We've got a rental firm that lends robots to schools and training courses, and they want a small walking humanoid robot kit for the table top. It should walk, crouch, wave, follow a ball with its head camera and lift a light block, 100 g, between its two hands. They ask for eighteen powered axes. Their courses run on a Raspberry Pi 4 Model B, so it has to carry that board, with the USB and network sockets usable while the robot is closed up. We'd build about 1,000 a year.

It goes out in a transit case, so standing with its arms down it can't be over 420 mm tall, 200 wide or 150 deep, and I want it under 2.2 kg with its battery. Stay on 11.1 V, which their battery store is set up for, and plan on an hour's lesson at an average of 22 W. They charge everything from 19 V adapters with a 5.5 x 2.1 mm plug. It's indoor use, but rough: it'll fall over every day, on to hard tables, and no fall from standing should land on a lead, a plug or the lens. One switch has to stop all the drives. Their technician must be able to change any servo or the battery with hand tools.

On our side there's an assembly bench, a small machine shop and a few printers. Around us are the usual suppliers: moulders, casters, turned-part and sheet metal shops, extruders, foam and rubber cutters, board assemblers, and the hobby and robotics wholesalers.

## Design

Eighteen axes have to be shared out first. Following a ball takes pan and tilt, so two go to the head. Six per leg, with a yaw at the hip, would leave two per arm, and swinging forward, lifting sideways to wave and bending in on a block take three. I take five per leg (hip roll and pitch, knee, ankle pitch and roll) and three per arm (shoulder pitch and roll, elbow). The robot then has to turn by shuffling its feet.

**What one leg has to carry**

The worst regular load is a crouch on one leg. With a thigh of 82.5 mm leaning 33°, the weight acts 82.5 x sin 33° = 45 mm from the knee. At a working mass of 2 kg that is 19.6 N x 0.045 m = 0.88 N m; at the brief's 2.2 kg it is 0.97. I choose a serial bus servo with a shaft at both ends: 57 g, 9 to 12.6 V, so it runs straight from the pack, 1.7 N m at stall and 300°/s. I count a third of stall, 0.57 N m, as continuous. The crouch is therefore a pose to pass through, not to hold. Links of 98 mm would use up the 420 mm of height and raise 0.88 to 1.05 N m, so I stay at 82.5.

Hip and ankle each need pitch and roll. Stacked one above the other, the two axes stand about a servo's width and two sheets apart, 25 mm; twice per leg, that is height which adds nothing to the stride. So I let them cross at one point, with the roll servo behind the pitch servo. The price is backward swing: past 20° the fork's base would meet the roll servo. Forward there is 100°, which is where a step needs it.

Each roll fork has a flat horn on its rear leg and a 4 x 8 mm flanged bearing in its front leg. The bearing slides 1 mm each way on a shoulder screw, so the horn alone locates the joint and errors in the bends put no thrust on the servo.

The feet are 63 x 109 mm and reach mostly outward, with 8 mm between them. An 8° lean moves the hips 165 x sin 8° = 23 mm, which is 19 mm inside the planted foot's inner edge. The toes reach 65 mm forward. Block and arm servos held out in front shift the balance by about 14 mm.

**Brackets between two legs 53 mm apart**

Moulded brackets are the obvious rival at this volume. Glass-filled nylon has about a ninth of aluminium's stiffness, so a 2 mm fork leg becomes 4.2 mm. The long forks are 44 mm over their legs and carry 2.1 mm screw heads, which leaves 4.8 mm between left and right; in nylon 0.4 mm would remain. I use 5052-H32 sheet, laser-cut, folded and anodised dark grey. It needs no dies of its own, which suits over two dozen different shapes at 1,000 robots a year.

Feet and the hip, long and elbow forks are 2 mm, other brackets and the torso 1.5, covers and skids 1.2. Inside bend radii equal the thickness. A U that closes round a servo case is 0.3 mm wider than the case, and its screws draw it home. Only 2 mm sheet is tapped, for M2; thinner sheet carries clinch nuts.

A thin link in each leg is the joint between two brackets, four M2 screws in rows 9 mm apart. At 0.88 N m each takes 880 / 9 / 2 = 49 N, at stall 94 N, on five turns of thread. Three M2.5 screws at 6.5 mm radius drive each limb fork but the roll forks: 1,700 / 19.5 = 87 N each at stall.

The roll horns are 4 mm 6061-T6 plate, drilled and then broached for the 25-tooth spline. The spacers that widen hip and ankle forks are turned from the same alloy. Round horns come with the servos.

**A torso built round a computer and a battery**

The computer is 85 mm long. Upright, its sockets would face the pelvis or the chin, so it lies across the chest, in a cover 85.6 mm wide inside, with the sockets in windows on the robot's right. A 25 mm fan on the expansion board blows on its processor.

The shoulder pitch servos sit inside the torso. Hung outside, their 31 mm cases would take the width from 176 to 238 mm. Each arm then hangs from one drive horn, 26.5 mm outside its face, with no idler horn opposite. Block and arm servos ask about 0.15 N m of it with the arm level.

The pack, 76 x 35 x 48 mm, goes below the shoulder servos, and comes out under the shoulder plates' flanges with 1 mm to spare. Behind the back plate it would end 63.5 mm behind the leg axes, just where the robot lands.

**Falling over**

Behind each of the legs' four roll servos I put a flat skid on 8 mm posts, over its plugs and leads. The skids and a flange on the back plate end in one plane, 63.7 mm behind the leg axes, so a backward fall meets metal at ankle, hip and shoulder height. Falling forward, the robot lands on two screw heads near the chest cover's upper edge after its toes; the lens stands 2.4 mm behind the front of the face.

**Current and leads**

Pulse-controlled body servos would need sixteen leads from the chest; the bus needs six chains of two or three. Three stalled servos draw 3 x 1.8 = 5.4 A and the plugs bear 3 A, so each chain has an electronic fuse at about 2.7 A. The rocker works two MOSFETs that cut every drive. Head pan and tilt use 5 V micro servos of 0.15 N m. Leads run at the back of the limbs, with a loop at each joint long enough for its range; on the legs they are tied between the joints. The 19 V socket feeds a charger on the board at 1 A.

**Building and mending**

Servos are addressed and centred first. Each hip or ankle block is built on the bench and lowered into its fork, where two horn screws from behind and the pivot screw from the front hold it; the same three let it out. Then come the legs, pelvis and front plate, shoulders, deck, battery, back, computer, head and arms. The battery is plugged in last, and the chest closes over its plug.

**Check against the brief**

The model that follows doesn't yet have the arm skids called for under Falls; they hold up its release.

- Axes: met, eighteen.
- Size: met, 388.5 mm tall, 176 wide, 128.7 deep over toes and skids.
- Mass: met on paper. I work with 2 kg; adding up the pieces gives about 1.99 before the arm skids, to be weighed.
- Walking and crouching: a crouch on both legs can be held, at 0.88 / 2 = 0.44 N m a knee against 0.57. At 0.88 N m the leg servos are at 52% of stall, and 54% over their continuous rating. Walking that low, each leg would average 0.88 x √0.5 = 0.62 by heating, so the gait needs straighter knees; their bend has to be worked out, then all of it tested.
- Waving and ball following: the axes are there; the motions are to be tested.
- 100 g block: torque and balance met; the grip of flat palms is to be tested.
- Computer and sockets: met with the arm hanging; a plug that stands out more than about 17 mm is in the way of the right arm's forward swing. At 30 mm it also reaches (74 + 41) x 0.707 = 81 mm forward and to the right, past the arm's 74, so a fall would land on it. This stays open: short angled plugs have to be found and supplied with the kit.
- 11.1 V: met. One hour at 22 W: a pack of 2,000 mAh holds 11.1 x 2 = 22.2 Wh, so it would have no reserve, and would fall short as it ages. To last the hour at 80% of its capacity the pack must hold 22 / 0.8 = 27.5 Wh, so I take 2,500 mAh, which holds 27.8; that adds about 40 g and a quarter to the charging time. A quarter more on 31 mm of cells is 8 mm, which the torso has in its height. To be tested.
- 19 V charging: met, through a 5.5 x 2.1 mm socket, but it takes nearly 4 hours; the charger's time limit is set to 4.5.
- Falls: missed backward and to one side, and forward to the right with a long plug in. Straight backward, metal lands first, with about 2 mm to spare for the leads by estimate. Backward and to one side, at 45°, the lead's loop behind an elbow reaches (75 + 42) x 0.707 = 83 mm and the metal only 75, so the robot would land on the lead. Each arm needs skids that stand out past its loops; their size and their room in the arm's swing have to be worked out. All directions are to be tested. Whether the chest cover, the single shoulder horns and the M2 screws stand daily falls isn't shown; the impact loads on them have to be worked out before release, and repeated falls tried.
- One switch: met. There are no brakes, so a stopped robot may sag.
- Service: met with screwdrivers, a hexagon key, a 4 mm spanner, fresh cable ties and thread locker, though a battery change means twelve screws, four at the chest and eight at the back.
- 1,000 a year: suits these processes; not costed.

Some joints reach the ends of their range only after others move aside: a hip rolls fully out only with the arm lifted, and a knee folds fully only in a squat.

design.py (build123d, millimetres) builds the pieces and their assembly, and ends with product, the parts list, where each made piece names the folder of its shop programs. Part 1 of 3:

FILE: design.py
"""Small servo humanoid kit: 18 axes, folded aluminium brackets, camera head. It faces -y, so its left is +x."""
import math
from collections import defaultdict
from functools import cache

from build123d import *


# Skeleton
ANKLE_Z, LEG_LINK, LEG_X = 25, 82.5, 26.5
KNEE_Z, HIP_Z = ANKLE_Z + LEG_LINK, ANKLE_Z + 2 * LEG_LINK
HIP_REACH = 25
PELVIS_Z = HIP_Z + HIP_REACH  # torso sizes count up from here
SHOULDER_H, SHOULDER_OUT, SHOULDER_DROP = 98.5, 24, 18
NECK_REACH, PAN_POSE = 35, -5

# Sheet; every bend has an inside radius of one thickness
T, T_COVER, T_HEAVY, K_FACTOR = 1.5, 1.2, 2, 0.38
FOLD_PLAY = 0.3  # two bends stray by this much, so a U is this much wider than what goes into it; its screws draw it home
M2, M25, M3, CLEAR_M2, CLEAR_M25, CLEAR_M3 = 2, 2.5, 3, 2.2, 2.7, 3.2
SINK_M2, SINK_M25, SMALL_SINK_M25, SINK_M3 = 3.8, 4.7, 4, 6.72  # heads of ISO 7046 M2 and M2.5, a small-head M2.5, and ISO 10642 M3
NUT_HOLE, SMALL_NUT_HOLE, KNURL = 4.2, 3.6, 0.1  # sheet that is thinner than its screw's diameter carries a clinch nut: M2.5 and M3, and miniature M2

# Body servo: output along +z, tail toward -y; faces are measured from its middle plane
SERVO_W, SERVO_NOSE, SERVO_TAIL = 22.5, 10, 33
CORE_FACE, MOUNT_FACE, RIB_FACE, HORN_SEAT, HORN_FACE = 13.5, 15.5, 16.5, 14, 17.5
RIB_W, RIB_NOTCH, CASE_SEAMS, SEAM = 13, 13.5, (7, -8), 0.3
CASE_X, CASE_NEAR, CASE_DRIVE, CASE_IDLER, CASE_THREAD = 9.5, 8, 27.5, 31, 5.5
SPLINE = (25, 5.9, 5.4)  # 25T servo spline: teeth, tip and root diameter
SPLINE_PILOT, BOSS_D, BOSS_PLAY, SHAFT_THREAD = 5.2, 6, 0.15, 7
IDLER_IN, IDLER_OUT = 0.7, 0.3  # the idler horn floats along its boss, and follows a fork's bends
BOSS_END = HORN_FACE + IDLER_OUT
IDLER_CHEEK = MOUNT_FACE + FOLD_PLAY  # a bracket is seated on the servo's drive side, and has its play on the idler side
PLUG, PLUG_AT, PLUG_TOP, PLUG_GRIP = (3.9, 9.5, 5), (2.8, -15.3), 14, 0.04  # Molex 5264 bus plug

# Horns and forks
HORN_D, HORN_PCD, HORN_T, SPACER_T, NOTCH_D, LEAD_IN = 18.5, 13, HORN_FACE - HORN_SEAT, 2.5, 7.5, 0.3
SPACER_LEAD_IN, SPACER_SCREW = 0.5, (0, HORN_PCD / 2)  # a flush screw in the hole that the fork leaves free keeps each spacer on its horn
ROLL_HUB_D, ROLL_HORN_T, ROLL_SCREW = 10, 4, (4.25, -15)  # the roll horn's two screws lie past the servo's nose, where a driver reaches them from behind
FORK_W, LONG_REACH, ELBOW_REACH = HORN_D, 40, 19
HOLDER_W, HOLDER_REACH, EAR = 24, LEG_LINK - LONG_REACH, 2.75
BASE_HOLES = [(x, y) for x in (-4.5, 4.5) for y in (-8, 8)]
GUARD_TOP, GUARD_BOTTOM, GUARD_HOLES = 11.5, 39.3, [(-3, -14.5), (-3, -36.5), (5.5, -36.5)]
GUARD_SIDE = HORN_FACE - FOLD_PLAY / 2
X_MOTIF = [(6.5, 1.8), (6.5, 3.4), (12.7, 8.2), (8.5, 8.2), (3, 4.2)]

# Leads and their ties; a loop is its inner span and height
BUS_LEAD, MICRO_LEAD, CAMERA_LEAD = 1.4, 1.2, 3  # two flat three-core leads, and a round USB lead
POWER_WIRE, PANEL_WIRE, FAN_WIRE = 3, 1, 0.8  # 16, 26 and 30 AWG
TIE_W, TIE_T, TIE_HOLE, TIE_SEAT = 2.5, 1, 3, 0.8  # the band bears on its hole this far from the centre
FLAT_LOOP, DEEP_LOOP = (8.4, 2.9), (4.5, 4.6)
CRADLE_TIE, HEAD_TIE = (17, 17.5), (12.3, 0)  # midway between two holes
HOLDER_TIE, SHIN_TIE = (7.5, -36.5), (4, -30)  # one hole, and round the edge behind it

# Crossed servo blocks of hip and ankle: pitch axis along x, roll axis along y, servo tails toward +z
CRADLE_Y, CRADLE_FOOT, CRADLE_MOTIF_Z = -14.5, 4.5, 17.5
BEARING_BORE, BEARING_D, BEARING_W, BEARING_FLANGE, BEARING_LIP = 4, 8, 3, 9.2, 0.6  # MF84ZZ
BEARING_SEAT = BEARING_D - 0.01  # N7; the flange and the pivot screw keep the bearing in
POST_L = 3  # a clinch standoff in the cradle takes the pivot's shoulder screw
PIVOT_FLOAT, PIVOT_PLAY, PIVOT_THREAD, PIVOT_HEAD = 1, 0.02, 4, (6, 2)  # the horn alone locates a joint along its axis: the bearing slides on the screw's shoulder
PIVOT_L = BEARING_W + 2 * PIVOT_FLOAT
PIVOT_DEPTH = POST_L - T + PIVOT_FLOAT + BEARING_W - BEARING_LIP  # from the cradle to the outside of the leg that holds the bearing
FRONT_LEG_Y, REAR_LEG_Y = CRADLE_Y - T - PIVOT_DEPTH, 21
ROLL_SERVO_Y = REAR_LEG_Y + ROLL_HORN_T + HORN_SEAT
SKID_POST, SKID_EDGE, SKID_NOSE = 8, 3, 4  # a skid on four posts covers each roll servo's plugs, leads and boss
FALL_Y = ROLL_SERVO_Y + MOUNT_FACE + SKID_POST + T_COVER  # a fall straight backward ends on the skids and the back plate's flange, with every lead clear of the floor
FOOT_IN, FOOT_OUT, FOOT_TOE, FOOT_HEEL, FOOT_FLAT, FOOT_CHAMFER = -22.5, 40.5, -65, 44, 16, 5
FOOT_TAB_W, LANCE_GAP = 15, 0.8
HIP_FLARE, HIP_HOLES = 17.5, [(2.75, -6), (-4, 7), (10, 7)]

# Hand
PALM_X, CHEEK_END, THUMB_ROOT, FINGER_ROOT, FINGER_L, FINGER_BEND = 12.5, 38, (48.5, 59.5), 73, 15.5, 60
THUMB = [(7.5, -48.5, 1), (-1.5, -57.5, 1), (-1.5, -83, 0.5), (2, -80.5, 0.5), (2.5, -73, 2), (7, -59.5, 1)]

# Torso
TORSO_X, WAIST_X, TORSO_H, TORSO_FRONT, TORSO_BACK = 47, 43.5, 114, -19, 27
WAIST_H, FLANK_X, FLANK_H, FIN_H = 44.5, 43, 57, 123
DECK_SCREW, SHOULDER_SCREW = (31.5, 108), (41, 103)
TOP_NOTCHES, TOP_NOTCH = (25.5, 37.5), (2, 1.2)
BACK_GUARD_W, BACK_GUARD_WINDOW = 50, (26, 20, 5)  # a flange on the back plate meets the floor before the head and its leads
BACK_MOTIF_H, BACK_VENT_H, BACK_VENT, BACK_VENT_PITCH = 94, 31.5, (70, 5), 7
FLANK_WINDOW, FLANK_WINDOW_AT = (28, 35, 4), (0.5, 25.5)  # this and the next two save weight and let the heat out
FRONT_WINDOW, FRONT_WINDOW_AT = (13, 38, 3), (27, 37)
DECK_WINDOW, DECK_WINDOW_AT = (30, 18, 4), (26, -1)
FRONT_SCREWS, REAR_SCREWS, BACK_SCREW = [SHOULDER_SCREW, (36.5, 78)], [SHOULDER_SCREW, (39, 68)], (14, 8)
PLATE_FEET, PLATE_SCREWS = [(-34, -24.5, -2), (-12, 12, -9), (24.5, 34, -2)], [(-7, -12.5), (7, -12.5)]
LEG_GROMMET, ARM_GROMMET, GROMMET_D, GROMMET_BORE, LIP, THROAT = (LEG_X, 9), (33, 86), 8, 4, 1.5, 3
DECK_GROMMET, DECK_SLOT, LEAD_WINDOW, LEAD_WINDOW_H = (26, 16), (22, 6), (44, 18, 4), 81
BATTERY, STRAP_W, STRAP_T = (76, 35, 48), 12, 1  # 27.8 Wh of cells at 290 Wh/l, a 7 high protection board and 1 of case all round
PAD, PAD_R, PAD_T, CUSHION_T = (38, 15), 2, 6, 2  # foam under the pack and before it
BATTERY_Y, BATTERY_H = TORSO_FRONT + CUSHION_T + BATTERY[1] / 2, T + PAD_T
BATTERY_WAY = 64.5  # the shoulder plates' rear flanges end above the pack's way out
STOP_W, STOP_Y, BUMPER = 12, 11, (10, 3)  # a tab of the back plate holds the pack down with a rubber bumper
PACK_GLAND, PACK_GLAND_AT = (11, 6, 1.5), (-8.8, -3)  # where the pack's own lead leaves it
POWER_BODY, POWER_NOSE, POWER_GRIP, POWER_PITCH = (10, 5.2, 9), (8.6, 3.8, 6.3), 6, 5  # XT30 plug and XT30PW board socket
POWER_AT, POWER_REACH, POWER_PIN, POWER_LEG, POWER_LEG_AT = (-8.8, 14.9), 13.1, 1.9, 1, (5.5, 10)  # the socket's mouth is at the expansion board's upper edge
SWITCH_AT, JACK_AT = [(x, 62.5) for x in (-22, 22)]  # the rocker lies above the pack, and its bare 4.8 push-on receptacles, 5.6 wide, pass under the shoulder servo
PI_L, PI_W, PI_T, PI_H, PI_RISE, STACK = 85, 56, 1.5, 38, 5, 11  # Raspberry Pi 4 Model B and its HAT spacing
PI_HOLES = [(x, y) for x in (-19, 39) for y in (-24.5, 24.5)]  # 58 x 49
PI_PORTS = [(19, 13.2, 17.3, 15.6), (1, 13.2, 17.3, 15.6), (-17.75, 16, 21.3, 13.5)]  # place, width, length, height
PORT_FACE, HEADER_AT, PROCESSOR_AT = -44.5, (10, -24.5), (13, -4.5)
USB_C_X, USB_C, CAMERA_PLUG = 31.3, (8.3, 6.3, 2.5), (18, 11, 6.2)  # the computer's USB-C socket is the camera's host
CARD_W, CARD_OUT, CARD_NOTCH = 11, 2.5, (6, 16)  # the microSD card stands past the board's edge, in a notch of the cover
HAT_LEFT, HAT_T = -22.5, 1.6
FAN, FAN_T, FAN_PITCH, FAN_HOLE = 25, 6, 20, 22  # 25 mm fan, over a hole in the expansion board
FAN_SCREWS = [(PROCESSOR_AT[0] + x * FAN_PITCH / 2, PROCESSOR_AT[1] + y * FAN_PITCH / 2) for x in (-1, 1) for y in (-1, 1)]
INTAKES_X, INTAKE_Y, INTAKE = (13, 17, 21, 25, 29), -41.5, (7, 2)  # slots in the pelvis, before the fan
EDGE_SOCKETS = {"right arm": 3.9, "pan": 13.5, "tilt": 20.5, "left arm": 30.5}
LEG_SOCKETS = {"right hip": (-5.3, 9.6), "right knee": (7.7, 12.5), "left knee": (18.9, 12.5), "left hip": (30.1, 12.5)}
FAN_SOCKET, PANEL_SOCKET = (30, 7), (-16.3, 9)
COVER_X, COVER_FACE_X, COVER_Y, COVER_FOOT, COVER_H = 44, 33.5, -51, 1.7, 70.5
PORT_WINDOW_X = (-36.5, -35.2, -41)
COWL_SCREW, CHIN_SCREW = (23, 65.5), (5.7, -44)
COVER_SCREW = (-30, 69.3)
LUG_X, LUG_W, LUG_EYE = COVER_X - T_COVER - FOLD_PLAY / 2, 4.6, 3
VENT_H, VENT_PITCH, VENT_STEP, VENT_W = 44, 2.8, 4, 1.4
COWL_NECK, COWL_SLOPE, COWL_L, COWL_X = 11, 46, 38.2, (24, 33.2)  # under a push, the cowl's top edge bears on the front plate

# Micro servo: horn face at z = 0, tail toward -y
MICRO_W, MICRO_NOSE, MICRO_TAIL, MICRO_TOP, MICRO_BOTTOM, MICRO_LUG_T = 12, 6, 17, -7, -28.5, 2.5
MICRO_LUGS, MICRO_PLATE, MICRO_STANDOFF, MICRO_HUB_D, MICRO_HORN_L, MICRO_DISC = (8.3, -19.3), 3, 6, 8, 5, 2.5
MICRO_SPLINE, MICRO_PILOT, MICRO_SHAFT_END = (20, 4.8, 4.3), 4.1, -1  # 20T micro servo spline

# Head, about the tilt axis
NECK_X, HEAD_X, FACE_Y, NAPE_Y, CROWN_H, EAR_H = 19, 27.4, -27, 26, 21.5, -14
BROW_H, FACE_H, CHIN_H, JAW_H, JAW_END, CROWN_END, EAR_WINDOW = 16, 15.2, -13, -19.4, 18, 14, 12
BROW_SLIT = (18, 15.9, 16.9)
LENS_H, LENS_HOLE, CAMERA_Y, CAMERA, CAMERA_PITCH, CAMERA_T, CAMERA_WASHER = 2, 7.5, -14, 32, 28, 1.6, 1
CAMERA_WASHER_D = 5  # it spans the hole of a clinch nut, and bears on the sheet round it
LENS_D, LENS_L = 7, 8  # M7 lens, as focused; its barrel can pass the hole in the face
HOOD_SCREWS, JAW_SCREW, JAW_SCALLOP = [(-18, 12), (8, 12)], (6.5, 12), (6, 1.5)  # the scallop's radius and depth
MASK_X, EAR_RING = HEAD_X - T_COVER - FOLD_PLAY / 2, 23

ARM_X = TORSO_X - T - MOUNT_FACE + HORN_FACE + SPACER_T + SHOULDER_OUT
SHOULDER_Z = PELVIS_Z + SHOULDER_H
ROLL_Z = SHOULDER_Z - SHOULDER_DROP
ELBOW_Z = ROLL_Z - HOLDER_REACH - ELBOW_REACH
PAN_Z = PELVIS_Z + TORSO_H + MICRO_PLATE
TILT_Z = PAN_Z + NECK_REACH
SIDES = {"right": -1, "left": 1}


# ---------------------------------------------------------------- features

def outline(*corners):
    """A polygon; a third number rounds that corner."""
    with BuildSketch() as shape:
        Polygon(*[c[:2] for c in corners], align=None)
        for x, y, radius in (c for c in corners if len(c) == 3):
            fillet(shape.vertices().sort_by_distance((x, y, 0))[0], radius)
    return shape.sketch


def symmetric(*half):
    return outline(*half, *[(-c[0], *c[1:]) for c in reversed(half)])


def panel(x0, x1, y0, y1, radius=0):
    return outline(*[(x, y, radius) if radius else (x, y) for x, y in ((x0, y0), (x1, y0), (x1, y1), (x0, y1))])


def pairs(*points):
    return [(s * x, y) for x, y in points for s in (-1, 1)]


def circle_of(pcd, angles=(0, 90, 180, 270)):
    return [(pcd / 2 * math.cos(math.radians(a)), pcd / 2 * math.sin(math.radians(a))) for a in angles]


def holes(diameter, points):
    with Locations(*points):
        Circle(diameter / 2, mode=Mode.SUBTRACT)


def windows(size, points):
    """size: length, width and corner radius."""
    with Locations(*points):
        RectangleRounded(*size, mode=Mode.SUBTRACT)


def keyhole(x, y, turn):
    """A grommet's hole, with a throat to the edge through which its lead is laid in."""
    with Locations(Pos(x, y) * Rot(Z=turn)):
        Circle(GROMMET_D / 2, mode=Mode.SUBTRACT)
        add(panel(0, 1.5 * GROMMET_D, -THROAT / 2, THROAT / 2), mode=Mode.SUBTRACT)


def reliefs(*points, t=T, turn=90):
    """Round-ended slits beside a bend."""
    with Locations(*points):
        SlotOverall(4.4 * t, t, rotation=turn, mode=Mode.SUBTRACT)


def countersinks(plane, points, t=T, hole=CLEAR_M2, sink=SINK_M2):
    with Locations(*[plane.location * Pos(x, y) for x, y in points]):
        CounterSinkHole(hole / 2, sink / 2, depth=t, counter_sink_angle=90)


def bearing_seat(outside, t):
    """A reamed seat with a lead-in, on the outer face of a fork's leg."""
    countersinks(outside, [(0, 0)], t, BEARING_SEAT, BEARING_D + 2 * LEAD_IN)


def tie_holes(middle, loop, turn):
    """Two holes for a tie's band, one on each side of the leads."""
    holes(TIE_HOLE, [(middle[0] + x, middle[1] + y) for x, y in circle_of(loop[0] + 2 * TIE_SEAT, (turn, turn + 180))])


def fold(plane, start, end, angle, t=T):
    """Bends the sheet that lies on plane, left of the edge from start to end, toward the plane's normal.
    Returns the plane of the new flange: origin across from start, y away from the bend."""
    a, b = (plane.from_local_coords(p) for p in (start, end))
    root = Plane(a, x_dir=a - b, z_dir=plane.z_dir)
    hinge = Axis(a + plane.z_dir * (2 * t if angle > 0 else -t), root.x_dir * math.copysign(1, angle))
    section = Face(Wire.make_polygon([a, b, b + plane.z_dir * t, a + plane.z_dir * t]))
    revolve(section, hinge, abs(angle))
    turn = lambda v: v.rotate(Axis((0, 0, 0), hinge.direction), abs(angle))
    return Plane(hinge.position + turn(a - hinge.position), x_dir=turn(root.x_dir), z_dir=turn(root.z_dir))


def allowance(t):
    return math.pi / 2 * t * (1 + K_FACTOR)


def facing_front(y):
    return Plane.XZ.offset(-y)


def fork_end(*root, turn=0):
    """A fork's leg from its root corners to two ears and the notch that passes the horn's centre screw."""
    spot = lambda x, y: Vector(x, y).rotate(Axis.Z, turn)
    side, notch, ear = FORK_W / 2, NOTCH_D / 2, HORN_PCD / 2
    with BuildSketch() as leg:
        with BuildLine():
            Polyline(spot(-side, 0), *root, spot(side, 0))
            ThreePointArc(spot(side, 0), spot(ear, EAR), spot(notch, 0))
            ThreePointArc(spot(notch, 0), spot(0, -notch), spot(-notch, 0))
            ThreePointArc(spot(-notch, 0), spot(-ear, EAR), spot(-side, 0))
        make_face()
    return leg.sketch


def round_end(radius, *root):
    with BuildSketch() as leg:
        with BuildLine():
            Polyline((-radius, 0), *root, (radius, 0))
            ThreePointArc((radius, 0), (0, radius), (-radius, 0))
        make_face()
    return leg.sketch


def blended(shape, corner, radius):
    with BuildSketch() as blend:
        add(shape)
        fillet(blend.vertices().sort_by_distance((*corner, 0))[0], radius)
    return blend.sketch


def x_motif():
    with BuildSketch() as motif:
        add(symmetric(*[(x, y, 0.3) for x, y in X_MOTIF]))
        mirror(about=Plane.XZ)
    return motif.sketch


def spline_corners(teeth, tip, root):
    return [circle_of(root if k % 2 else tip, [k * 180 / teeth])[0] for k in range(2 * teeth)]


def turned(*profile):
    """Revolves a half section of (radius, z) corners about z."""
    revolve(Plane.XZ * outline(*profile), Axis.Z)


def other_hand(piece):
    with BuildPart() as part:
        mirror(piece, about=Plane.YZ)
    return part.part


THREE = (0, 180, 270)  # the horn holes that a fork uses


# ---------------------------------------------------------------- limb brackets: joint axis along z, base toward -y

def u_base(reach, half_span, width, shift=0, t=T, play=0):
    """The base of a U and its two bends, with the play toward -z; returns the base's plane."""
    base = Plane((shift, -reach, 0), x_dir=(1, 0, 0), z_dir=(0, 1, 0))
    x, y = width / 2, half_span - t
    extrude(base * panel(-x, x, -y, y + play), t, dir=base.z_dir)
    fold(base, (x, y + play), (-x, y + play), 90, t)
    fold(base, (-x, -y), (x, -y), 90, t)
    return base


def leg_planes(half_span, t=T):
    return Plane.XY.offset(half_span), Plane.XY.offset(-half_span - t)


CHEEKS = (Plane.XY.offset(MOUNT_FACE), CASE_DRIVE), (Plane.XY.offset(-IDLER_CHEEK - T), CASE_IDLER)  # plane and screw row


def plain_fork(reach, half_span):
    with BuildPart() as part:
        base = u_base(reach, half_span, FORK_W, t=T_HEAVY)
        with BuildSketch(*leg_planes(half_span, T_HEAVY)):
            add(fork_end(*pairs((FORK_W / 2, 2 * T_HEAVY - reach))))
            holes(CLEAR_M25, circle_of(HORN_PCD, THREE))
        extrude(amount=T_HEAVY)
        with BuildSketch(base), Locations(*BASE_HOLES):
            Circle(M2 / 2)
        extrude(amount=T_HEAVY, mode=Mode.SUBTRACT)
    return part.part


def make_long_fork():
    """With the idler horn pushed in along its boss, the legs pass over both spacers with IDLER_IN to spare."""
    return plain_fork(LONG_REACH, HORN_FACE + SPACER_T)


def make_elbow_fork():
    return plain_fork(ELBOW_REACH, HORN_FACE)


def make_knee_fork():
    with BuildPart() as part:
        base = u_base(HOLDER_REACH, HORN_FACE, FORK_W)
        with BuildSketch(*leg_planes(HORN_FACE)):
            add(fork_end(*pairs((FORK_W / 2, 2 * T - HOLDER_REACH))))
            holes(CLEAR_M25, circle_of(HORN_PCD, THREE))
            holes(CLEAR_M2, GUARD_HOLES)
            holes(TIE_HOLE, [SHIN_TIE])
        extrude(amount=T)
        countersinks(base.offset(T), BASE_HOLES)
    return part.part


def make_shin_guard():
    front, half = -FORK_W / 2, GUARD_SIDE - 2 * T
    web = Plane((front, 0, 0), x_dir=(0, 0, -1), z_dir=(1, 0, 0))
    with BuildPart() as part:
        with BuildSketch(web):
            add(panel(-half, half, -GUARD_BOTTOM, -GUARD_TOP))
            with Locations((0, -(GUARD_TOP + GUARD_BOTTOM) / 2)):
                add(x_motif(), mode=Mode.SUBTRACT)
        extrude(amount=T)
        fold(web, (half, -GUARD_BOTTOM), (half, -GUARD_TOP), 90)
        fold(web, (-half, -GUARD_TOP), (-half, -GUARD_BOTTOM), 90)
        with BuildSketch(*leg_planes(GUARD_SIDE - T)):  # flanges
            add(outline((front + 2 * T, -GUARD_BOTTOM), (8.5, -GUARD_BOTTOM, 1), (8.5, -30, 3), (0.5, -GUARD_TOP, 2), (front + 2 * T, -GUARD_TOP)))
            holes(SMALL_NUT_HOLE, GUARD_HOLES)
            holes(TIE_HOLE, [SHIN_TIE])
        extrude(amount=T)
    return part.part


def cheek(row, x0, x1, root, radius=0):
    """A plate on a servo's tail: two case screws, and a notch round the rib."""
    top, notch = EAR - row, RIB_NOTCH / 2
    with BuildSketch() as plate:
        add(outline((x0, -root, radius) if radius else (x0, -root), (x1, -root), (x1, top) if radius else (x1, top, 2), (notch, top, 2), (notch, -SERVO_TAIL - 0.3, 0.5),
                    (-notch, -SERVO_TAIL - 0.3, 0.5), (-notch, top, 2), (x0, top, 2)))
        holes(CLEAR_M2, pairs((CASE_X, -row)))
    return plate.sketch


def make_servo_holder():
    with BuildPart() as part:
        base = u_base(HOLDER_REACH, MOUNT_FACE, HOLDER_W, play=FOLD_PLAY)
        for plane, row in CHEEKS:
            extrude(plane * cheek(row, -HOLDER_W / 2, HOLDER_W / 2, HOLDER_REACH - 2 * T), T, dir=plane.z_dir)
        with BuildSketch(CHEEKS[1][0]), Locations(*pairs(HOLDER_TIE)):
            Circle(TIE_HOLE / 2)
        extrude(amount=T, mode=Mode.SUBTRACT)
        countersinks(base.offset(T), BASE_HOLES)
    return part.part


def make_shoulder_bracket():
    root, side = 2 * T - SHOULDER_OUT, FORK_W / 2
    crook = side * math.tan(math.radians(22.5)) - SHOULDER_DROP
    with BuildPart() as part:
        base = u_base(SHOULDER_OUT, HORN_FACE, FORK_W, SHOULDER_DROP)
        with BuildSketch(*leg_planes(HORN_FACE)) as leg:
            add(fork_end((SHOULDER_DROP - side, root), (SHOULDER_DROP + side, root), (SHOULDER_DROP + side, crook), turn=45))
            fillet(leg.vertices().sort_by_distance((SHOULDER_DROP + side, crook, 0))[0], 5)
            holes(CLEAR_M25, circle_of(HORN_PCD, [a + 45 for a in THREE]))
            holes(1.8, [Vector(x, -16).rotate(Axis.Z, 45) for x in (-5.7, 5.7)])  # spare holes
        extrude(amount=T)
        with BuildSketch(base):
            Circle(NOTCH_D / 2)
            with PolarLocations(HORN_PCD / 2, 4, 45):
                Circle(CLEAR_M25 / 2)
        extrude(amount=T, mode=Mode.SUBTRACT)
    return part.part


@cache
def make_left_hand():
    half, root = MOUNT_FACE - T + FOLD_PLAY / 2, PALM_X - T
    palm = Plane((PALM_X + T, 0, -FOLD_PLAY / 2), x_dir=(0, 0, 1), z_dir=(-1, 0, 0))
    drive_top, idler_top = EAR - CASE_DRIVE, EAR - CASE_IDLER
    with BuildPart() as part:
        with BuildSketch(palm):
            add(outline((-half, -FINGER_ROOT), (half, -FINGER_ROOT), (half, drive_top), (3 - half, drive_top), (-half, idler_top)))
        extrude(amount=T)
        fold(palm, (half, -CHEEK_END), (half, drive_top), 90)
        fold(palm, (-half, idler_top), (-half, -CHEEK_END), 90)
        for plane, row in CHEEKS:
            extrude(plane * cheek(row, -PALM_X, root, CHEEK_END, 1), T, dir=plane.z_dir)
        fold(palm, (half, -THUMB_ROOT[1]), (half, -THUMB_ROOT[0]), 90)
        with BuildSketch(Plane.XY.offset(MOUNT_FACE)):
            add(outline((root, -THUMB_ROOT[0]), *THUMB, (root, -THUMB_ROOT[1])))
        extrude(amount=T)
        with BuildSketch(fold(palm, (-half, -FINGER_ROOT), (half, -FINGER_ROOT), FINGER_BEND)), Locations((-half, 0)):
            add(symmetric((half, 0), (half, FINGER_L, 2)))
            with Locations(*pairs((half / 3, FINGER_L))):  # gaps between three fingers
                SlotOverall(20, T, rotation=90, mode=Mode.SUBTRACT)
        extrude(amount=T)
    return part.part


def make_right_hand():
    return other_hand(make_left_hand())


# ---------------------------------------------------------------- hip and ankle blocks; "A" has the pitch drive toward +x

def cradle_sides():
    """Plane, far screw row and top of the flange on the drive side and on the idler side."""
    return [(Plane.YZ.offset(x), row, row + EAR) for x, row in ((MOUNT_FACE, CASE_DRIVE), (-IDLER_CHEEK - T, CASE_IDLER))]


@cache
def make_front_cradle_a():
    web, half, idler, edge = facing_front(CRADLE_Y), MOUNT_FACE - T, T - IDLER_CHEEK, RIB_NOTCH / 2
    drive_top = CASE_DRIVE + EAR
    with BuildPart() as part:
        with BuildSketch(web):
            add(outline((idler, SERVO_TAIL), (idler, -5, 2), (-9, -9.5, 2), (9, -9.5, 2), (half, -5, 2), (half, drive_top), (half - 3, SERVO_TAIL, 2)))
            holes(NUT_HOLE, [(0, 0)])
            with Locations((0, CRADLE_MOTIF_Z)):
                add(x_motif(), rotation=90, mode=Mode.SUBTRACT)
        extrude(amount=T)
        fold(web, (half, CRADLE_FOOT), (half, drive_top), -90)
        fold(web, (idler, SERVO_TAIL), (idler, CRADLE_FOOT), -90)
        for plane, row, top in cradle_sides():
            fall = [(-11.5, top), (CRADLE_Y + T, SERVO_TAIL)] if top > SERVO_TAIL else [(CRADLE_Y + T, top)]
            with BuildSketch(plane):
                add(outline((CRADLE_Y + T, CRADLE_FOOT), (-9, CRADLE_FOOT), (-edge, 7.3), (-edge, top, 1.5), *fall))
                holes(CLEAR_M2, [(-CASE_X, CASE_NEAR), (-CASE_X, row)])
            extrude(amount=T)
    return part.part


def make_front_cradle_b():
    return other_hand(make_front_cradle_a())


@cache
def make_rear_cradle_a():
    face = ROLL_SERVO_Y - MOUNT_FACE
    web, half, idler, edge, web_top = facing_front(face), MOUNT_FACE - T, T - IDLER_CHEEK, RIB_NOTCH / 2, CASE_DRIVE + EAR
    with BuildPart() as part:
        with BuildSketch(web):
            add(outline((idler, CRADLE_FOOT), (half, CRADLE_FOOT), (half, web_top), (edge, web_top, 1.5), (edge, 9.7, 0.5), (-edge, 9.7, 0.5), (-edge, web_top, 1.5), (idler, web_top)))
            holes(ROLL_HUB_D + 1, [(0, 0)])
            holes(CLEAR_M2, pairs((CASE_X, CASE_NEAR), (CASE_X, CASE_DRIVE)))
        extrude(amount=T)
        fold(web, (half, CRADLE_FOOT), (half, web_top), 90)
        fold(web, (idler, web_top), (idler, CRADLE_FOOT), 90)
        for plane, row, top in cradle_sides():
            rise = [(13, top), (17, web_top)] if top > web_top else []
            with BuildSketch(plane):
                add(outline((face - 2 * T, CRADLE_FOOT), (9, CRADLE_FOOT), (edge, 7.3), (edge, top, 1.5), *rise, (face - 2 * T, web_top)))
                holes(CLEAR_M2, [(CASE_X, CASE_NEAR), (CASE_X, row)])
                if row == CASE_IDLER:
                    tie_holes(CRADLE_TIE, FLAT_LOOP, 90)
            extrude(amount=T)
    return part.part


def make_rear_cradle_b():
    return other_hand(make_rear_cradle_a())


SKID_HOLES = pairs((CASE_X, -CASE_NEAR), (CASE_X, -CASE_IDLER))


def make_skid():
    half = CASE_X + SKID_EDGE
    with BuildPart() as part:
        with BuildSketch():
            add(symmetric((half, -CASE_IDLER - SKID_EDGE, SKID_EDGE), (half, SKID_EDGE - CASE_NEAR, SKID_EDGE), (SKID_NOSE, SKID_NOSE, SKID_EDGE)))
        extrude(amount=T_COVER)
        countersinks(Plane.XY.offset(T_COVER), SKID_HOLES, T_COVER)
    return part.part


def roll_legs(front, rear):
    """The legs of a roll fork, with the base toward -z: bearing seat in front, roll horn behind."""
    with BuildSketch() as drive:
        add(rear)
        holes(NUT_HOLE, pairs(ROLL_SCREW))
    for y, leg in ((FRONT_LEG_Y + T_HEAVY, front), (REAR_LEG_Y, drive.sketch)):
        extrude(facing_front(y) * leg, T_HEAVY, dir=(0, -1, 0))
    bearing_seat(facing_front(FRONT_LEG_Y), T_HEAVY)


@cache
def make_left_foot():
    sole, root, middle = Plane.XY.offset(-ANKLE_Z), 2 * T_HEAVY - ANKLE_Z, (FOOT_IN + FOOT_OUT) / 2
    tabs = [(FRONT_LEG_Y + 2 * T_HEAVY, FOOT_TAB_W / 2, FOOT_TAB_W / 2), (REAR_LEG_Y + T_HEAVY, FORK_W / 2, EAR)]
    with BuildPart() as part:
        with BuildSketch(sole):
            with Locations((middle, 0)):
                add(symmetric((FOOT_FLAT, FOOT_TOE, 5), (FOOT_OUT - middle, FOOT_TOE + FOOT_CHAMFER, 1.5), (FOOT_OUT - middle, FOOT_HEEL - FOOT_CHAMFER, 1.5), (FOOT_FLAT, FOOT_HEEL, 5)))
            for y, half, tip in tabs:  # the windows out of which the two tabs are bent
                add(panel(-half - LANCE_GAP, half + LANCE_GAP, y - allowance(T_HEAVY) + root - tip - LANCE_GAP, y), mode=Mode.SUBTRACT)
                with Locations(*pairs((half + LANCE_GAP / 2, y))):
                    SlotOverall(2 * T_HEAVY, LANCE_GAP, rotation=90, mode=Mode.SUBTRACT)
        extrude(amount=T_HEAVY)
        for y, half, _ in tabs:
            fold(sole, (-half, y), (half, y), 90, T_HEAVY)
        roll_legs(round_end(FOOT_TAB_W / 2, *pairs((FOOT_TAB_W / 2, root))), fork_end(*pairs((FORK_W / 2, root))))
    return part.part


def make_right_foot():
    return other_hand(make_left_foot())


@cache
def make_right_hip_fork():
    base, root, side = Plane.XY.offset(-HIP_REACH), 2 * T_HEAVY - HIP_REACH, FORK_W / 2
    front, rear = FRONT_LEG_Y + 2 * T_HEAVY, REAR_LEG_Y - 2 * T_HEAVY
    waist = (11.5, -14.5)
    flare = [(-side, root), (HIP_FLARE, root), waist, (side, -9.5)]
    with BuildPart() as part:
        with BuildSketch(base):
            add(panel(-side, HIP_FLARE, front, rear))
            holes(NUT_HOLE, HIP_HOLES)
        extrude(amount=T_HEAVY)
        fold(base, (-side, front), (HIP_FLARE, front), 90, T_HEAVY)
        fold(base, (HIP_FLARE, rear), (-side, rear), 90, T_HEAVY)
        roll_legs(*[blended(leg, waist, 20) for leg in (round_end(side, *flare), fork_end(*flare))])
    return part.part


def make_left_hip_fork():
    return other_hand(make_right_hip_fork())


# ---------------------------------------------------------------- torso

HIP_SCREWS = pairs(*[(LEG_X + x, y) for x, y in HIP_HOLES])  # the first two also hold the front plate


def make_pelvis():
    half, rear, relief = FLANK_X - 2 * T, TORSO_BACK - 2 * T, TORSO_FRONT + T
    nose = COVER_Y + T_COVER
    with BuildPart() as part:
        with BuildSketch():
            add(symmetric((COVER_FACE_X - 0.5, nose, 2), (FLANK_X, nose + 10.5, 2), (FLANK_X, relief - T), (half - T, relief - T), (half - T, relief), (half, relief), (half, rear)))
            holes(CLEAR_M25, HIP_SCREWS)
            holes(CLEAR_M2, pairs(CHIN_SCREW))
            with Locations(*pairs(*[(x, INTAKE_Y) for x in INTAKES_X])):
                SlotOverall(*INTAKE, rotation=90, mode=Mode.SUBTRACT)
        extrude(amount=T)
        countersinks(Plane((0, 0, 0), x_dir=(-1, 0, 0), z_dir=(0, 0, -1)), PLATE_SCREWS)
        fold(Plane.XY, (half, relief), (half, rear - 2), 90)
        fold(Plane.XY, (-half, rear - 2), (-half, relief), 90)
        with BuildSketch(Plane.YZ.offset(FLANK_X - T), Plane.YZ.offset(-FLANK_X)):  # flanks
            add(outline((relief, 2 * T), (rear - 2, 2 * T), (rear - 2, FLANK_H, 3), (relief, FLANK_H, 3)))
            windows(FLANK_WINDOW, [FLANK_WINDOW_AT])
        extrude(amount=T)
        fold(Plane.XY, (half - 5, rear), (5 - half, rear), 90)
        with BuildSketch(facing_front(TORSO_BACK)):
            add(symmetric((half - 5, 2 * T), (half - 5, 14.5, 2)))
            holes(SMALL_NUT_HOLE, pairs(BACK_SCREW))
            for x, z in pairs(LEG_GROMMET):
                keyhole(x, z, 90)
        extrude(amount=T)
    return part.part


def torso_plate(screws):
    with BuildSketch() as plate:
        add(symmetric((WAIST_X, T, 1), (WAIST_X, WAIST_H, 5), (TORSO_X, FLANK_H, 5), (TORSO_X, TORSO_H, 2)))
        holes(CLEAR_M2, pairs(DECK_SCREW, *screws))
    return plate.sketch


def make_front_plate():
    plate, lug_tip = facing_front(TORSO_FRONT), COVER_SCREW[0] - LUG_EYE
    lug_root, high, eye = LUG_X + T, COVER_SCREW[1] + LUG_EYE, COVER_SCREW[1] - LUG_EYE
    low = high - LUG_W  # the stem passes over the computer
    with BuildPart() as part:
        with BuildSketch(plate):
            add(torso_plate(FRONT_SCREWS))
            for x0, x1, _ in PLATE_FEET:
                add(panel(x0, x1, 0, 3 * T), mode=Mode.SUBTRACT)
                reliefs((x0 - T / 2, 2 * T - 0.3), (x1 + T / 2, 2 * T - 0.3))
            with Locations(*pairs(*[(x, TORSO_H) for x in TOP_NOTCHES])):
                RectangleRounded(TOP_NOTCH[0], 2 * TOP_NOTCH[1], 0.5, mode=Mode.SUBTRACT)
            windows(LEAD_WINDOW, [(0, LEAD_WINDOW_H)])  # way for the leads
            windows(FRONT_WINDOW, pairs(FRONT_WINDOW_AT))
            with Locations(*pairs(((BATTERY[0] + STRAP_T) / 2, BATTERY_H + BATTERY[2] / 2))):
                SlotOverall(STRAP_W + 3, 2, rotation=90, mode=Mode.SUBTRACT)
            for s in (-1, 1):  # the windows out of which the cover's lugs are bent
                for start, bottom in ((lug_root, low), (lug_root - 8, eye)):
                    add(panel(*sorted((s * (lug_root - 17), s * start)), bottom - LANCE_GAP, high + LANCE_GAP), mode=Mode.SUBTRACT)
        extrude(amount=T)
        countersinks(Plane((0, TORSO_FRONT, PI_H), x_dir=(-1, 0, 0), z_dir=(0, 1, 0)), [(-x, y) for x, y in PI_HOLES], T, CLEAR_M25, SINK_M25)
        fold(plate, (lug_root, high), (lug_root, low), 90)
        fold(plate, (-lug_root, low), (-lug_root, high), 90)
        with BuildSketch(Plane.YZ.offset(LUG_X - T), Plane.YZ.offset(-LUG_X)):
            add(outline((TORSO_FRONT - 2 * T, low), (TORSO_FRONT - 2 * T, high), (lug_tip, high, 1), (lug_tip, eye, 1),
                        (COVER_SCREW[0] + 1.5, eye), (COVER_SCREW[0] + LUG_EYE, low)))
            holes(SMALL_NUT_HOLE, [COVER_SCREW])
        extrude(amount=T)
        for x0, x1, _ in PLATE_FEET:
            fold(plate, (x0, 3 * T), (x1, 3 * T), -90)
        with BuildSketch(Plane.XY.offset(T)):  # feet
            for x0, x1, end in PLATE_FEET:
                add(outline((x0, TORSO_FRONT + T), (x1, TORSO_FRONT + T), (x1, end, 2), (x0, end, 2)))
            holes(CLEAR_M25, HIP_SCREWS[:2])
            holes(SMALL_NUT_HOLE, PLATE_SCREWS)
        extrude(amount=T)
    return part.part


def make_back_plate():
    plate, clear = facing_front(TORSO_BACK + T), GROMMET_D / 2 + LIP + 1
    guard, guard_root = BACK_GUARD_W / 2, TORSO_H - 2 * T
    stop, stop_h, stop_tip = STOP_W / 2, BATTERY_H + BATTERY[2] + BUMPER[1], STOP_Y - BUMPER[0] / 2
    stop_root = stop_h - T
    with BuildPart() as part:
        with BuildSketch(plate):
            add(torso_plate([*REAR_SCREWS, BACK_SCREW]))
            add(panel(-guard - T, guard + T, guard_root, TORSO_H), mode=Mode.SUBTRACT)
            reliefs(*pairs((guard + T / 2, guard_root + T)))
            add(panel(-stop - LANCE_GAP, stop + LANCE_GAP, stop_root, stop_root + allowance(T) + TORSO_BACK - T - stop_tip + LANCE_GAP), mode=Mode.SUBTRACT)
            with Locations(*pairs((stop + LANCE_GAP / 2, stop_root))):
                SlotOverall(2 * T, LANCE_GAP, rotation=90, mode=Mode.SUBTRACT)
            for x, z in pairs(LEG_GROMMET):  # open notches: the plate comes off and leaves the limbs' leads where they are
                add(panel(x - clear, x + clear, -clear, z + clear, 4), mode=Mode.SUBTRACT)
            for x, z in pairs(ARM_GROMMET):
                add(panel(*sorted((x - math.copysign(clear, x), 2 * x)), z - clear, z + clear, 4), mode=Mode.SUBTRACT)
            holes(8.2, [JACK_AT])
            with Locations(SWITCH_AT):
                Rectangle(19.2, 12.9, mode=Mode.SUBTRACT)  # KCD1 rocker cut-out
            with Locations((0, BACK_MOTIF_H)):
                add(x_motif(), mode=Mode.SUBTRACT)
            with Locations((0, BACK_VENT_H)), GridLocations(0, BACK_VENT_PITCH, 1, 4):
                SlotOverall(*BACK_VENT, mode=Mode.SUBTRACT)
        extrude(amount=T)
        fold(plate, (guard, guard_root), (-guard, guard_root), -90)
        with BuildSketch(Plane.XY.offset(TORSO_H - T)):
            add(symmetric((guard, TORSO_BACK + 2 * T), (guard, FALL_Y, 6)))
            windows(BACK_GUARD_WINDOW, [(0, (TORSO_BACK + T + FALL_Y) / 2)])
        extrude(amount=T)
        fold(plate, (stop, stop_root), (-stop, stop_root), 90)
        with BuildSketch(Plane.XY.offset(stop_h)):
            add(symmetric((stop, stop_tip, 2), (stop, TORSO_BACK - T)))
        extrude(amount=T)
    return part.part


@cache
def make_left_shoulder_plate():
    wall, front, rear, low, high = Plane.YZ.offset(TORSO_X - T), TORSO_FRONT + 2 * T, TORSO_BACK - 2 * T, FLANK_H + 2, 107
    with BuildPart() as part:
        with BuildSketch(wall):
            add(outline((front, low), (rear, low), (rear, TORSO_H, 2), (2, FIN_H, 3), (-12, FIN_H, 2), (front, TORSO_H, 2)))
            with Locations((0, SHOULDER_H)):
                Circle(HORN_D / 2 + 0.5, mode=Mode.SUBTRACT)
                add(panel(-RIB_NOTCH / 2, RIB_NOTCH / 2, -SERVO_TAIL, 0, 0.5), mode=Mode.SUBTRACT)
            holes(CLEAR_M2, pairs((CASE_X, SHOULDER_H - CASE_NEAR), (CASE_X, SHOULDER_H - CASE_DRIVE)))
        extrude(amount=T)
        fold(wall, (rear, BATTERY_WAY), (rear, high), -90)
        fold(wall, (front, high), (front, low), -90)
        root = TORSO_X - 2 * T
        top = [(root, high), (38.5, high, 1)]
        with BuildSketch(facing_front(TORSO_FRONT + T)):  # flanges
            add(outline((root, low), *top, (33, 98, 2), (33, low, 2)))
            holes(SMALL_NUT_HOLE, FRONT_SCREWS)
        with BuildSketch(facing_front(TORSO_BACK)):
            add(outline((root, BATTERY_WAY), *top, (26, 93, 2), (26, 79, 2), (35, 70, 2), (35, BATTERY_WAY, 2)))
            holes(SMALL_NUT_HOLE, REAR_SCREWS)
            keyhole(*ARM_GROMMET, 180)
        extrude(amount=T)
    return part.part


def make_right_shoulder_plate():
    return other_hand(make_left_shoulder_plate())


def make_deck():
    top, front, rear, half = Plane.XY.offset(TORSO_H - T), TORSO_FRONT + 2 * T, TORSO_BACK - 2 * T, DECK_SCREW[0] + 3.5
    with BuildPart() as part:
        with BuildSketch(top):
            add(panel(T + 0.2 - TORSO_X, TORSO_X - T - 0.2, front, rear, 1))
            holes(MICRO_HUB_D + 1, [(0, 0)])
            holes(SMALL_NUT_HOLE, [(0, -y) for y in MICRO_LUGS])
            with Locations(*pairs(DECK_GROMMET)):
                SlotOverall(*DECK_SLOT, mode=Mode.SUBTRACT)
            windows(DECK_WINDOW, pairs(DECK_WINDOW_AT))
        extrude(amount=T)
        fold(top, (-half, front), (half, front), -90)
        fold(top, (half, rear), (-half, rear), -90)
        with BuildSketch(facing_front(TORSO_FRONT + T), facing_front(TORSO_BACK)):
            add(symmetric((half, TORSO_H - 2 * T), (half, DECK_SCREW[1] - 3.2, 2)))
            holes(SMALL_NUT_HOLE, pairs(DECK_SCREW))
        extrude(amount=T)
    return part.part


def x_vent():
    """Eight rows of slanted slots that step outward into an X."""
    with BuildSketch() as vent:
        for row in range(4):
            z, out = (row + 0.75) * VENT_PITCH, (row + 2) * VENT_STEP
            low, high = z - VENT_W / 2, z + VENT_W / 2
            if row == 0:
                add(symmetric((out - 1, low), (out + 0.5, high)))
            else:
                for s in (-1, 1):
                    add(outline((s * (out - 8), low), (s * (out - 1), low), (s * (out + 0.5), high), (s * (out - 6.5), high)))
        mirror(about=Plane.XZ)
    return vent.sketch


def make_chest_cover():
    t, face = T_COVER, facing_front(COVER_Y + T_COVER)
    setback = 2 * t * math.tan(math.radians(22.5))
    half, bevel = COVER_FACE_X - setback, (COVER_X - COVER_FACE_X) * math.sqrt(2) - 2 * setback
    wall = TORSO_FRONT - T - 0.2 - (COVER_Y + COVER_X - COVER_FACE_X) - setback
    height, root, flange = COVER_H - COVER_FOOT, T + 2 * t, half - t
    with BuildPart() as part:
        with BuildSketch(face):
            add(symmetric((half, root), (half, COVER_H)))
            holes(CLEAR_M25, pairs(COWL_SCREW))
            with Locations((0, VENT_H)):
                add(x_vent(), mode=Mode.SUBTRACT)
        extrude(amount=t)
        for s in (-1, 1):
            facet = fold(face, *[(s * half, root), (s * half, COVER_H)][::s], -45, t)
            facet = facet.shift_origin(facet.from_local_coords((root - COVER_FOOT if s > 0 else 0, 0)))
            extrude(facet * panel(-height, 0, 0, bevel), t, dir=facet.z_dir)
            side = fold(facet, (0, bevel), (-height, bevel), -45, t)
            extrude(side * outline((0, 0), (0, wall, 1), (-height, wall, 1), (-height, 0)), t, dir=side.z_dir)
        with BuildSketch(Plane.YZ.offset(COVER_X - t), Plane.YZ.offset(-COVER_X)), Locations(COVER_SCREW):
            add(symmetric((2 * LUG_EYE, 0), (LUG_EYE, LUG_EYE, 2)))
        extrude(amount=t)
        with BuildSketch(Plane.YZ):
            add(panel(TORSO_FRONT - 2 * T - 0.2, TORSO_FRONT, COVER_SCREW[1] + LUG_EYE - LUG_W - 0.5, COVER_H))  # clears the root of each lug
            with Locations(COVER_SCREW):
                Circle(CLEAR_M2 / 2)
        extrude(amount=COVER_X, both=True, mode=Mode.SUBTRACT)
        with BuildSketch(Plane.YZ.offset(COVER_X)), Locations((TORSO_FRONT - T, PI_H)):
            RectangleRounded(2 * CARD_NOTCH[0], CARD_NOTCH[1], 2)
        extrude(amount=-t, mode=Mode.SUBTRACT)
        # Port windows, cut square to the side wall and to the facet
        for (place, width, _, _), edge in zip(PI_PORTS, PORT_WINDOW_X):
            along = edge + COVER_X
            corner = COVER_Y + COVER_X - COVER_FACE_X
            with BuildSketch(Plane.XY.offset(PI_H + place)):
                add(outline((-COVER_X - 1, TORSO_FRONT), (-COVER_X - 1, corner - along - 1), (edge - 1, corner - along - 1), (edge + 2, corner - along + 2), (edge + 2, TORSO_FRONT)))
            extrude(amount=width / 2 + 0.3, both=True, mode=Mode.SUBTRACT)
        fold(face, (-flange, root), (flange, root), -90, t)
        with BuildSketch(Plane.XY.offset(T)):  # bottom flange
            lip, tongue = INTAKE_Y - INTAKE[0] / 2, CHIN_SCREW[0] + 4.5
            add(symmetric((flange, COVER_Y + 2 * t), (flange, lip, 1), (tongue, lip, 1), (tongue, CHIN_SCREW[1] + 3.5, 2)))
            holes(SMALL_NUT_HOLE, pairs(CHIN_SCREW))
        extrude(amount=t)
    return part.part

def make_cowl():
    t, tab, neck = T_COVER, facing_front(COVER_Y + 2 * T_COVER), COWL_NECK / 2
    low, high = COWL_X
    crease = math.hypot(high - low, COWL_L)
    with BuildPart() as part:
        with BuildSketch(tab):
            add(panel(-COWL_SCREW[0] - 5, COWL_SCREW[0] + 5, COWL_SCREW[1] - 5, COVER_H - 0.2, 1))
            holes(NUT_HOLE, pairs(COWL_SCREW))
        extrude(amount=t)
        slope = fold(tab, (neck, COVER_H - 0.2), (-neck, COVER_H - 0.2), -COWL_SLOPE, t)
        slope = slope.shift_origin(slope.from_local_coords((-neck, 0)))
        with BuildSketch(slope):
            add(symmetric((low, 0), (high, COWL_L)))
            add(outline((-21, 15.5), (-9, 15.5), (-3, 22), (7, 22), (8.5, 24.2), (-4, 24.2), (-10, 17.5), (-19.5, 17.5)), mode=Mode.SUBTRACT)
            add(outline((-1.5, 18.8), (5, 18.8), (1.5, 14.2), (-6, 14.2), (-8, 12), (3.5, 12), (10, 18.8), (20.5, 18.8), (22, 20.7), (0, 20.7)), mode=Mode.SUBTRACT)
            add(outline((-3, 15.6), (0.8, 15.6), (2, 17.2), (-1.8, 17.2)), mode=Mode.SUBTRACT)
        extrude(amount=t)
        for s in (-1, 1):
            # u runs up the crease from its lower end, v away from it
            facet = fold(slope, *[(s * low, 0), (s * high, COWL_L)][::s], -35, t)
            at = lambda u, v: (-u if s > 0 else u - crease, v)
            lower, upper = at(14.5, 13.5), at(33.5, 7.5)
            extrude(facet * outline(at(0, 0), lower, upper, at(crease, 0)), t, dir=facet.z_dir)
            side = fold(facet, *[lower, upper][::s], -56, t)
            run = math.dist(lower, upper)
            at = lambda u, v: (-u if s > 0 else u - run, v)
            extrude(side * outline(at(0, 0), (*at(6.5, 9.5), 1), at(run, 0)), t, dir=side.z_dir)
    return part.part


def foam(thickness):
    with BuildPart() as part:
        with BuildSketch():
            RectangleRounded(*PAD, PAD_R)
        extrude(amount=thickness)
    return part.part


def make_battery_pad():
    return foam(PAD_T)


def make_battery_cushion():
    return foam(CUSHION_T)


def hat_outline():
    with BuildSketch() as board:
        add(panel(HAT_LEFT, PI_L / 2, -PI_W / 2, PI_W / 2, 3))
        holes(FAN_HOLE, [PROCESSOR_AT])
    return board.sketch


def make_expansion_board():  # Raspberry Pi HAT outline and holes
    with BuildPart() as part:
        with BuildSketch():
            add(hat_outline())
            holes(CLEAR_M25, PI_HOLES + FAN_SCREWS)
            with Locations(POWER_AT):
                holes(POWER_PIN, pairs((POWER_PITCH / 2, 0)))
                holes(POWER_LEG, pairs(POWER_LEG_AT))
        extrude(amount=HAT_T)
    return part.part


# ---------------------------------------------------------------- neck and head, about the tilt axis

def make_neck_fork():
    base, side, half = Plane.XY.offset(-NECK_REACH), FORK_W / 2, NECK_X - T
    with BuildPart() as part:
        with BuildSketch(base):
            add(panel(-half, half, -side, side))
            holes(CLEAR_M2, [(0, 0)])
        extrude(amount=T)
        countersinks(base.offset(T), circle_of(HORN_PCD, (45, 135, 225, 315)))
        fold(base, (half, -side), (half, side), 90)
        fold(base, (-half, side), (-half, -side), 90)
        leg = round_end(side, *pairs((side, 2 * T - NECK_REACH)))
        with BuildSketch(Plane.YZ.offset(NECK_X)):
            add(leg)
            holes(6, [(0, 0)])
            holes(CLEAR_M2, circle_of(HORN_PCD))
        with BuildSketch(Plane.YZ.offset(-NECK_X - T)):
            add(leg)
        extrude(amount=T)
        bearing_seat(Plane((-NECK_X - T, 0, 0), z_dir=(-1, 0, 0)), T)
    return part.part


TILT_DRIVE_X, TILT_PIVOT_X = NECK_X - MICRO_PLATE, PIVOT_DEPTH - NECK_X - T
CAMERA_HOLES = [(x * CAMERA_PITCH / 2, LENS_H + z * CAMERA_PITCH / 2) for x in (-1, 1) for z in (-1, 1)]


def make_tilt_cradle():
    web, leg = facing_front(CAMERA_Y + T), 7
    right, left, floor, root = TILT_DRIVE_X - 2 * T, TILT_PIVOT_X + 2 * T, JAW_H + T_COVER, CAMERA_Y + 2 * T
    wide = CAMERA / 2 + 1
    with BuildPart() as part:
        with BuildSketch(web):
            add(symmetric((wide, floor + 2 * T), (wide, LENS_H + wide, 1)))
            for x0, x1 in ((right, wide), (-wide, left)):
                add(panel(x0, x1, -leg - T, leg + T), mode=Mode.SUBTRACT)
            add(panel(-9, 9, 9, 15, 1), mode=Mode.SUBTRACT)
            holes(SMALL_NUT_HOLE, CAMERA_HOLES)
        extrude(amount=T)
        fold(web, (right, -leg), (right, leg), -90)
        fold(web, (left, leg), (left, -leg), -90)
        arm, lugs = outline((root, -leg), (23, -leg, 3), (23, leg, 3), (root, leg)), [(-y, 0) for y in MICRO_LUGS]
        with BuildSketch(Plane.YZ.offset(TILT_DRIVE_X - T)):
            add(arm)
            holes(MICRO_HUB_D + 1, [(0, 0)])
            holes(SMALL_NUT_HOLE, lugs)
        with BuildSketch(Plane.YZ.offset(TILT_PIVOT_X)):
            add(arm)
            holes(NUT_HOLE, [(0, 0)])
            holes(4.2, lugs)  # for the driver of the servo's screws
            tie_holes(HEAD_TIE, DEEP_LOOP, 45)
        extrude(amount=T)
        fold(web, (-wide, floor + 2 * T), (wide, floor + 2 * T), -90)
        with BuildSketch(Plane.XY.offset(floor)):
            add(symmetric((wide, root), (wide, JAW_SCREW[1] - 1, 3), (wide - 5, JAW_SCREW[1] + 4, 3)))
            holes(SMALL_NUT_HOLE, pairs(JAW_SCREW))
        extrude(amount=T)
    return part.part


def trace(*path):
    """A slit along a path that starts in a round eye."""
    with BuildSketch() as slit:
        for a, b in zip(path, path[1:]):
            with Locations(((a[0] + b[0]) / 2, (a[1] + b[1]) / 2)):
                SlotCenterToCenter(math.dist(a, b), 1, rotation=math.degrees(math.atan2(b[1] - a[1], b[0] - a[0])))
        with Locations(path[0]):
            Circle(0.9)
    return slit.sketch


def make_face_mask():
    t, face = T_COVER, facing_front(FACE_Y + T_COVER)
    setback = 2 * t * math.tan(math.radians(22.5))
    half, chin, bevel = MASK_X - 2 * t, CHIN_H + setback, (CHIN_H - JAW_H) * math.sqrt(2) - 2 * setback
    chin_x, jaw_x, temple = 16, 13, 5.5
    with BuildPart() as part:
        with BuildSketch(face):
            add(symmetric((chin_x, chin), (18.5, -1.3, 2), (half, temple - 2), (half, FACE_H), (BROW_SLIT[0] - 0.5, FACE_H), (BROW_SLIT[0] - 1.5, BROW_SLIT[1])))
            holes(LENS_HOLE, [(0, LENS_H)])
            for x, z in pairs((1, 1), (1, -1)):
                add(trace((x * 12.4, LENS_H + z * 6.8), (x * 5.5, LENS_H + z * 6.8), (x * 4.5, LENS_H + z * 5.8)), mode=Mode.SUBTRACT)
            add(trace((-10, 12), (-18, 12), (-20.5, 9.5)), mode=Mode.SUBTRACT)
        extrude(amount=t)
        fold(face, (half, temple), (half, FACE_H), -90, t)
        fold(face, (-half, FACE_H), (-half, temple), -90, t)
        with BuildSketch(Plane.YZ.offset(MASK_X - t), Plane.YZ.offset(-MASK_X)):  # each side arm ends in a ring round the tilt axis
            add(outline((FACE_Y + 2 * t, temple), (0, temple), (0, 0), (EAR_RING / 2, 0), (EAR_RING / 2, FACE_H, 2), (FACE_Y + 2 * t, FACE_H)))
            Circle(EAR_RING / 2)
            holes(EAR_WINDOW, [(0, 0)])
            holes(SMALL_NUT_HOLE, HOOD_SCREWS)
        extrude(amount=t)
        with BuildSketch(Plane.YZ.offset(MASK_X - t)), PolarLocations(0, 2, angular_range=180):  # notches that pass the horn's screws
            SlotCenterToCenter(HORN_PCD, PAN_HEADS[M2][0] + 2 * LEAD_IN)
        extrude(amount=t, mode=Mode.SUBTRACT)
        facet = fold(face, (-chin_x, chin), (chin_x, chin), -45, t)
        with BuildSketch(facet), Locations((-chin_x, 0)):
            add(symmetric((chin_x, 0), (jaw_x, bevel)))
        extrude(amount=t)
        fold(facet, (jaw_x - chin_x, bevel), (-jaw_x - chin_x, bevel), -45, t)
        with BuildSketch(Plane.XY.offset(JAW_H)):
            add(symmetric((jaw_x, FACE_Y + CHIN_H - JAW_H + setback), (jaw_x - 1, JAW_END, 1)))
            holes(CLEAR_M2, pairs(JAW_SCREW))
            holes(2 * JAW_SCALLOP[0], [(0, JAW_END + JAW_SCALLOP[0] - JAW_SCALLOP[1])])
        extrude(amount=t)
    return part.part


def make_hood():
    t, crown = T_COVER, Plane.XY.offset(CROWN_H - T_COVER)
    setback = 2 * t * math.tan(math.radians(22.5))
    half, front, rear, root = HEAD_X - 2 * t, FACE_Y + 2 * t, CROWN_END - setback, CROWN_H - 2 * t
    slope, nape, wide = (NAPE_Y - CROWN_END) * math.sqrt(2) - 2 * setback, CROWN_H - NAPE_Y + CROWN_END - setback, HEAD_X - t - 0.3
    with BuildPart() as part:
        with BuildSketch(crown):
            add(panel(-half, half, front, rear))
        extrude(amount=t)
        fold(crown, (half, front + t), (half, rear - t), -90, t)
        fold(crown, (-half, rear - t), (-half, front + t), -90, t)
        with BuildSketch(Plane.YZ.offset(HEAD_X - t), Plane.YZ.offset(-HEAD_X)):
            add(outline((front + t, root), (FACE_Y, root - 2, 1), (FACE_Y, EAR_H + 3, 2), (FACE_Y + 4, EAR_H, 2), (16, EAR_H + 1.5, 3), (NAPE_Y - t, -3, 3),
                        (NAPE_Y - t, nape, 3), (CROWN_END + 1, root - 0.5), (rear - t, root)))
            holes(CLEAR_M2, HOOD_SCREWS)
            holes(EAR_WINDOW, [(0, 0)])
        extrude(amount=t)
        fold(crown, (t - half, front), (half - t, front), -90, t)
        with BuildSketch(facing_front(FACE_Y + t)):
            add(symmetric((half - t, root), (wide, root - 0.5), (wide, BROW_H, 0.5), (BROW_SLIT[0], BROW_H), (BROW_SLIT[0], BROW_SLIT[2], 0.5)))
        extrude(amount=t)
        facet = fold(crown, (half - t, rear), (t - half, rear), -45, t)  # back of the head
        with BuildSketch(facet), Locations((t - half, 0)):
            add(symmetric((half - t, 0), (wide, 2), (wide, slope)))
        extrude(amount=t)
        fold(facet, (t - half + wide, slope), (t - half - wide, slope), -45, t)
        with BuildSketch(facing_front(NAPE_Y)):
            add(symmetric((wide, nape), (wide, 2, 2), (wide - 5, -2, 2)))
        extrude(amount=t)
    return part.part


# ---------------------------------------------------------------- horns and spacers, standing on z = 0; the round horns are bought with the servos

def mouth(bore, clear):
    """The lower end of a bore, chamfered out past the diameter that goes into it."""
    wide = clear / 2 + LEAD_IN
    return (bore / 2, wide - bore / 2), (wide, 0)


def disc(bore, clear, height, c=LEAD_IN):
    r = HORN_D / 2
    turned((r - c, 0), (r, c), (r, height - c), (r - c, height), (bore / 2, height), *mouth(bore, clear))


def bolt_circle(diameter, height):
    with Locations(*[(x, y, height) for x, y in circle_of(HORN_PCD)]):
        Hole(diameter / 2)


def broach(spline, height):
    extrude(outline(*spline_corners(*spline)), height, dir=(0, 0, 1), mode=Mode.SUBTRACT)


def make_drive_horn():
    with BuildPart() as part:
        disc(SPLINE_PILOT, SPLINE[1], HORN_T)
        broach(SPLINE, HORN_T)
        bolt_circle(M25, HORN_T)
    return part.part


def make_idler_horn():
    with BuildPart() as part:
        disc(BOSS_D, BOSS_D, HORN_T)
        bolt_circle(M25, HORN_T)
    return part.part


def make_horn_spacer():
    with BuildPart() as part:
        disc(NOTCH_D, NOTCH_D, SPACER_T, SPACER_LEAD_IN)
        bolt_circle(CLEAR_M25, SPACER_T)
        countersinks(Plane.XY.offset(SPACER_T), [SPACER_SCREW], SPACER_T, CLEAR_M25, SMALL_SINK_M25)
    return part.part


def roll_horn_blank():
    back = Plane((0, 0, 0), x_dir=(-1, 0, 0), z_dir=(0, 0, -1))
    with BuildPart() as part:
        with BuildSketch():
            Polygon((0, 0), *pairs(ROLL_SCREW), align=None)
            offset(amount=ROLL_HUB_D / 2)
        extrude(amount=ROLL_HORN_T)
        countersinks(back, [(0, 0)], ROLL_HORN_T, SPLINE_PILOT, SPLINE[1] + 2 * LEAD_IN)
        countersinks(back, pairs(ROLL_SCREW), ROLL_HORN_T, CLEAR_M3, SINK_M3)
    return part.part


def make_roll_horn():
    with BuildPart() as part:
        add(roll_horn_blank())
        broach(SPLINE, ROLL_HORN_T)
    return part.part
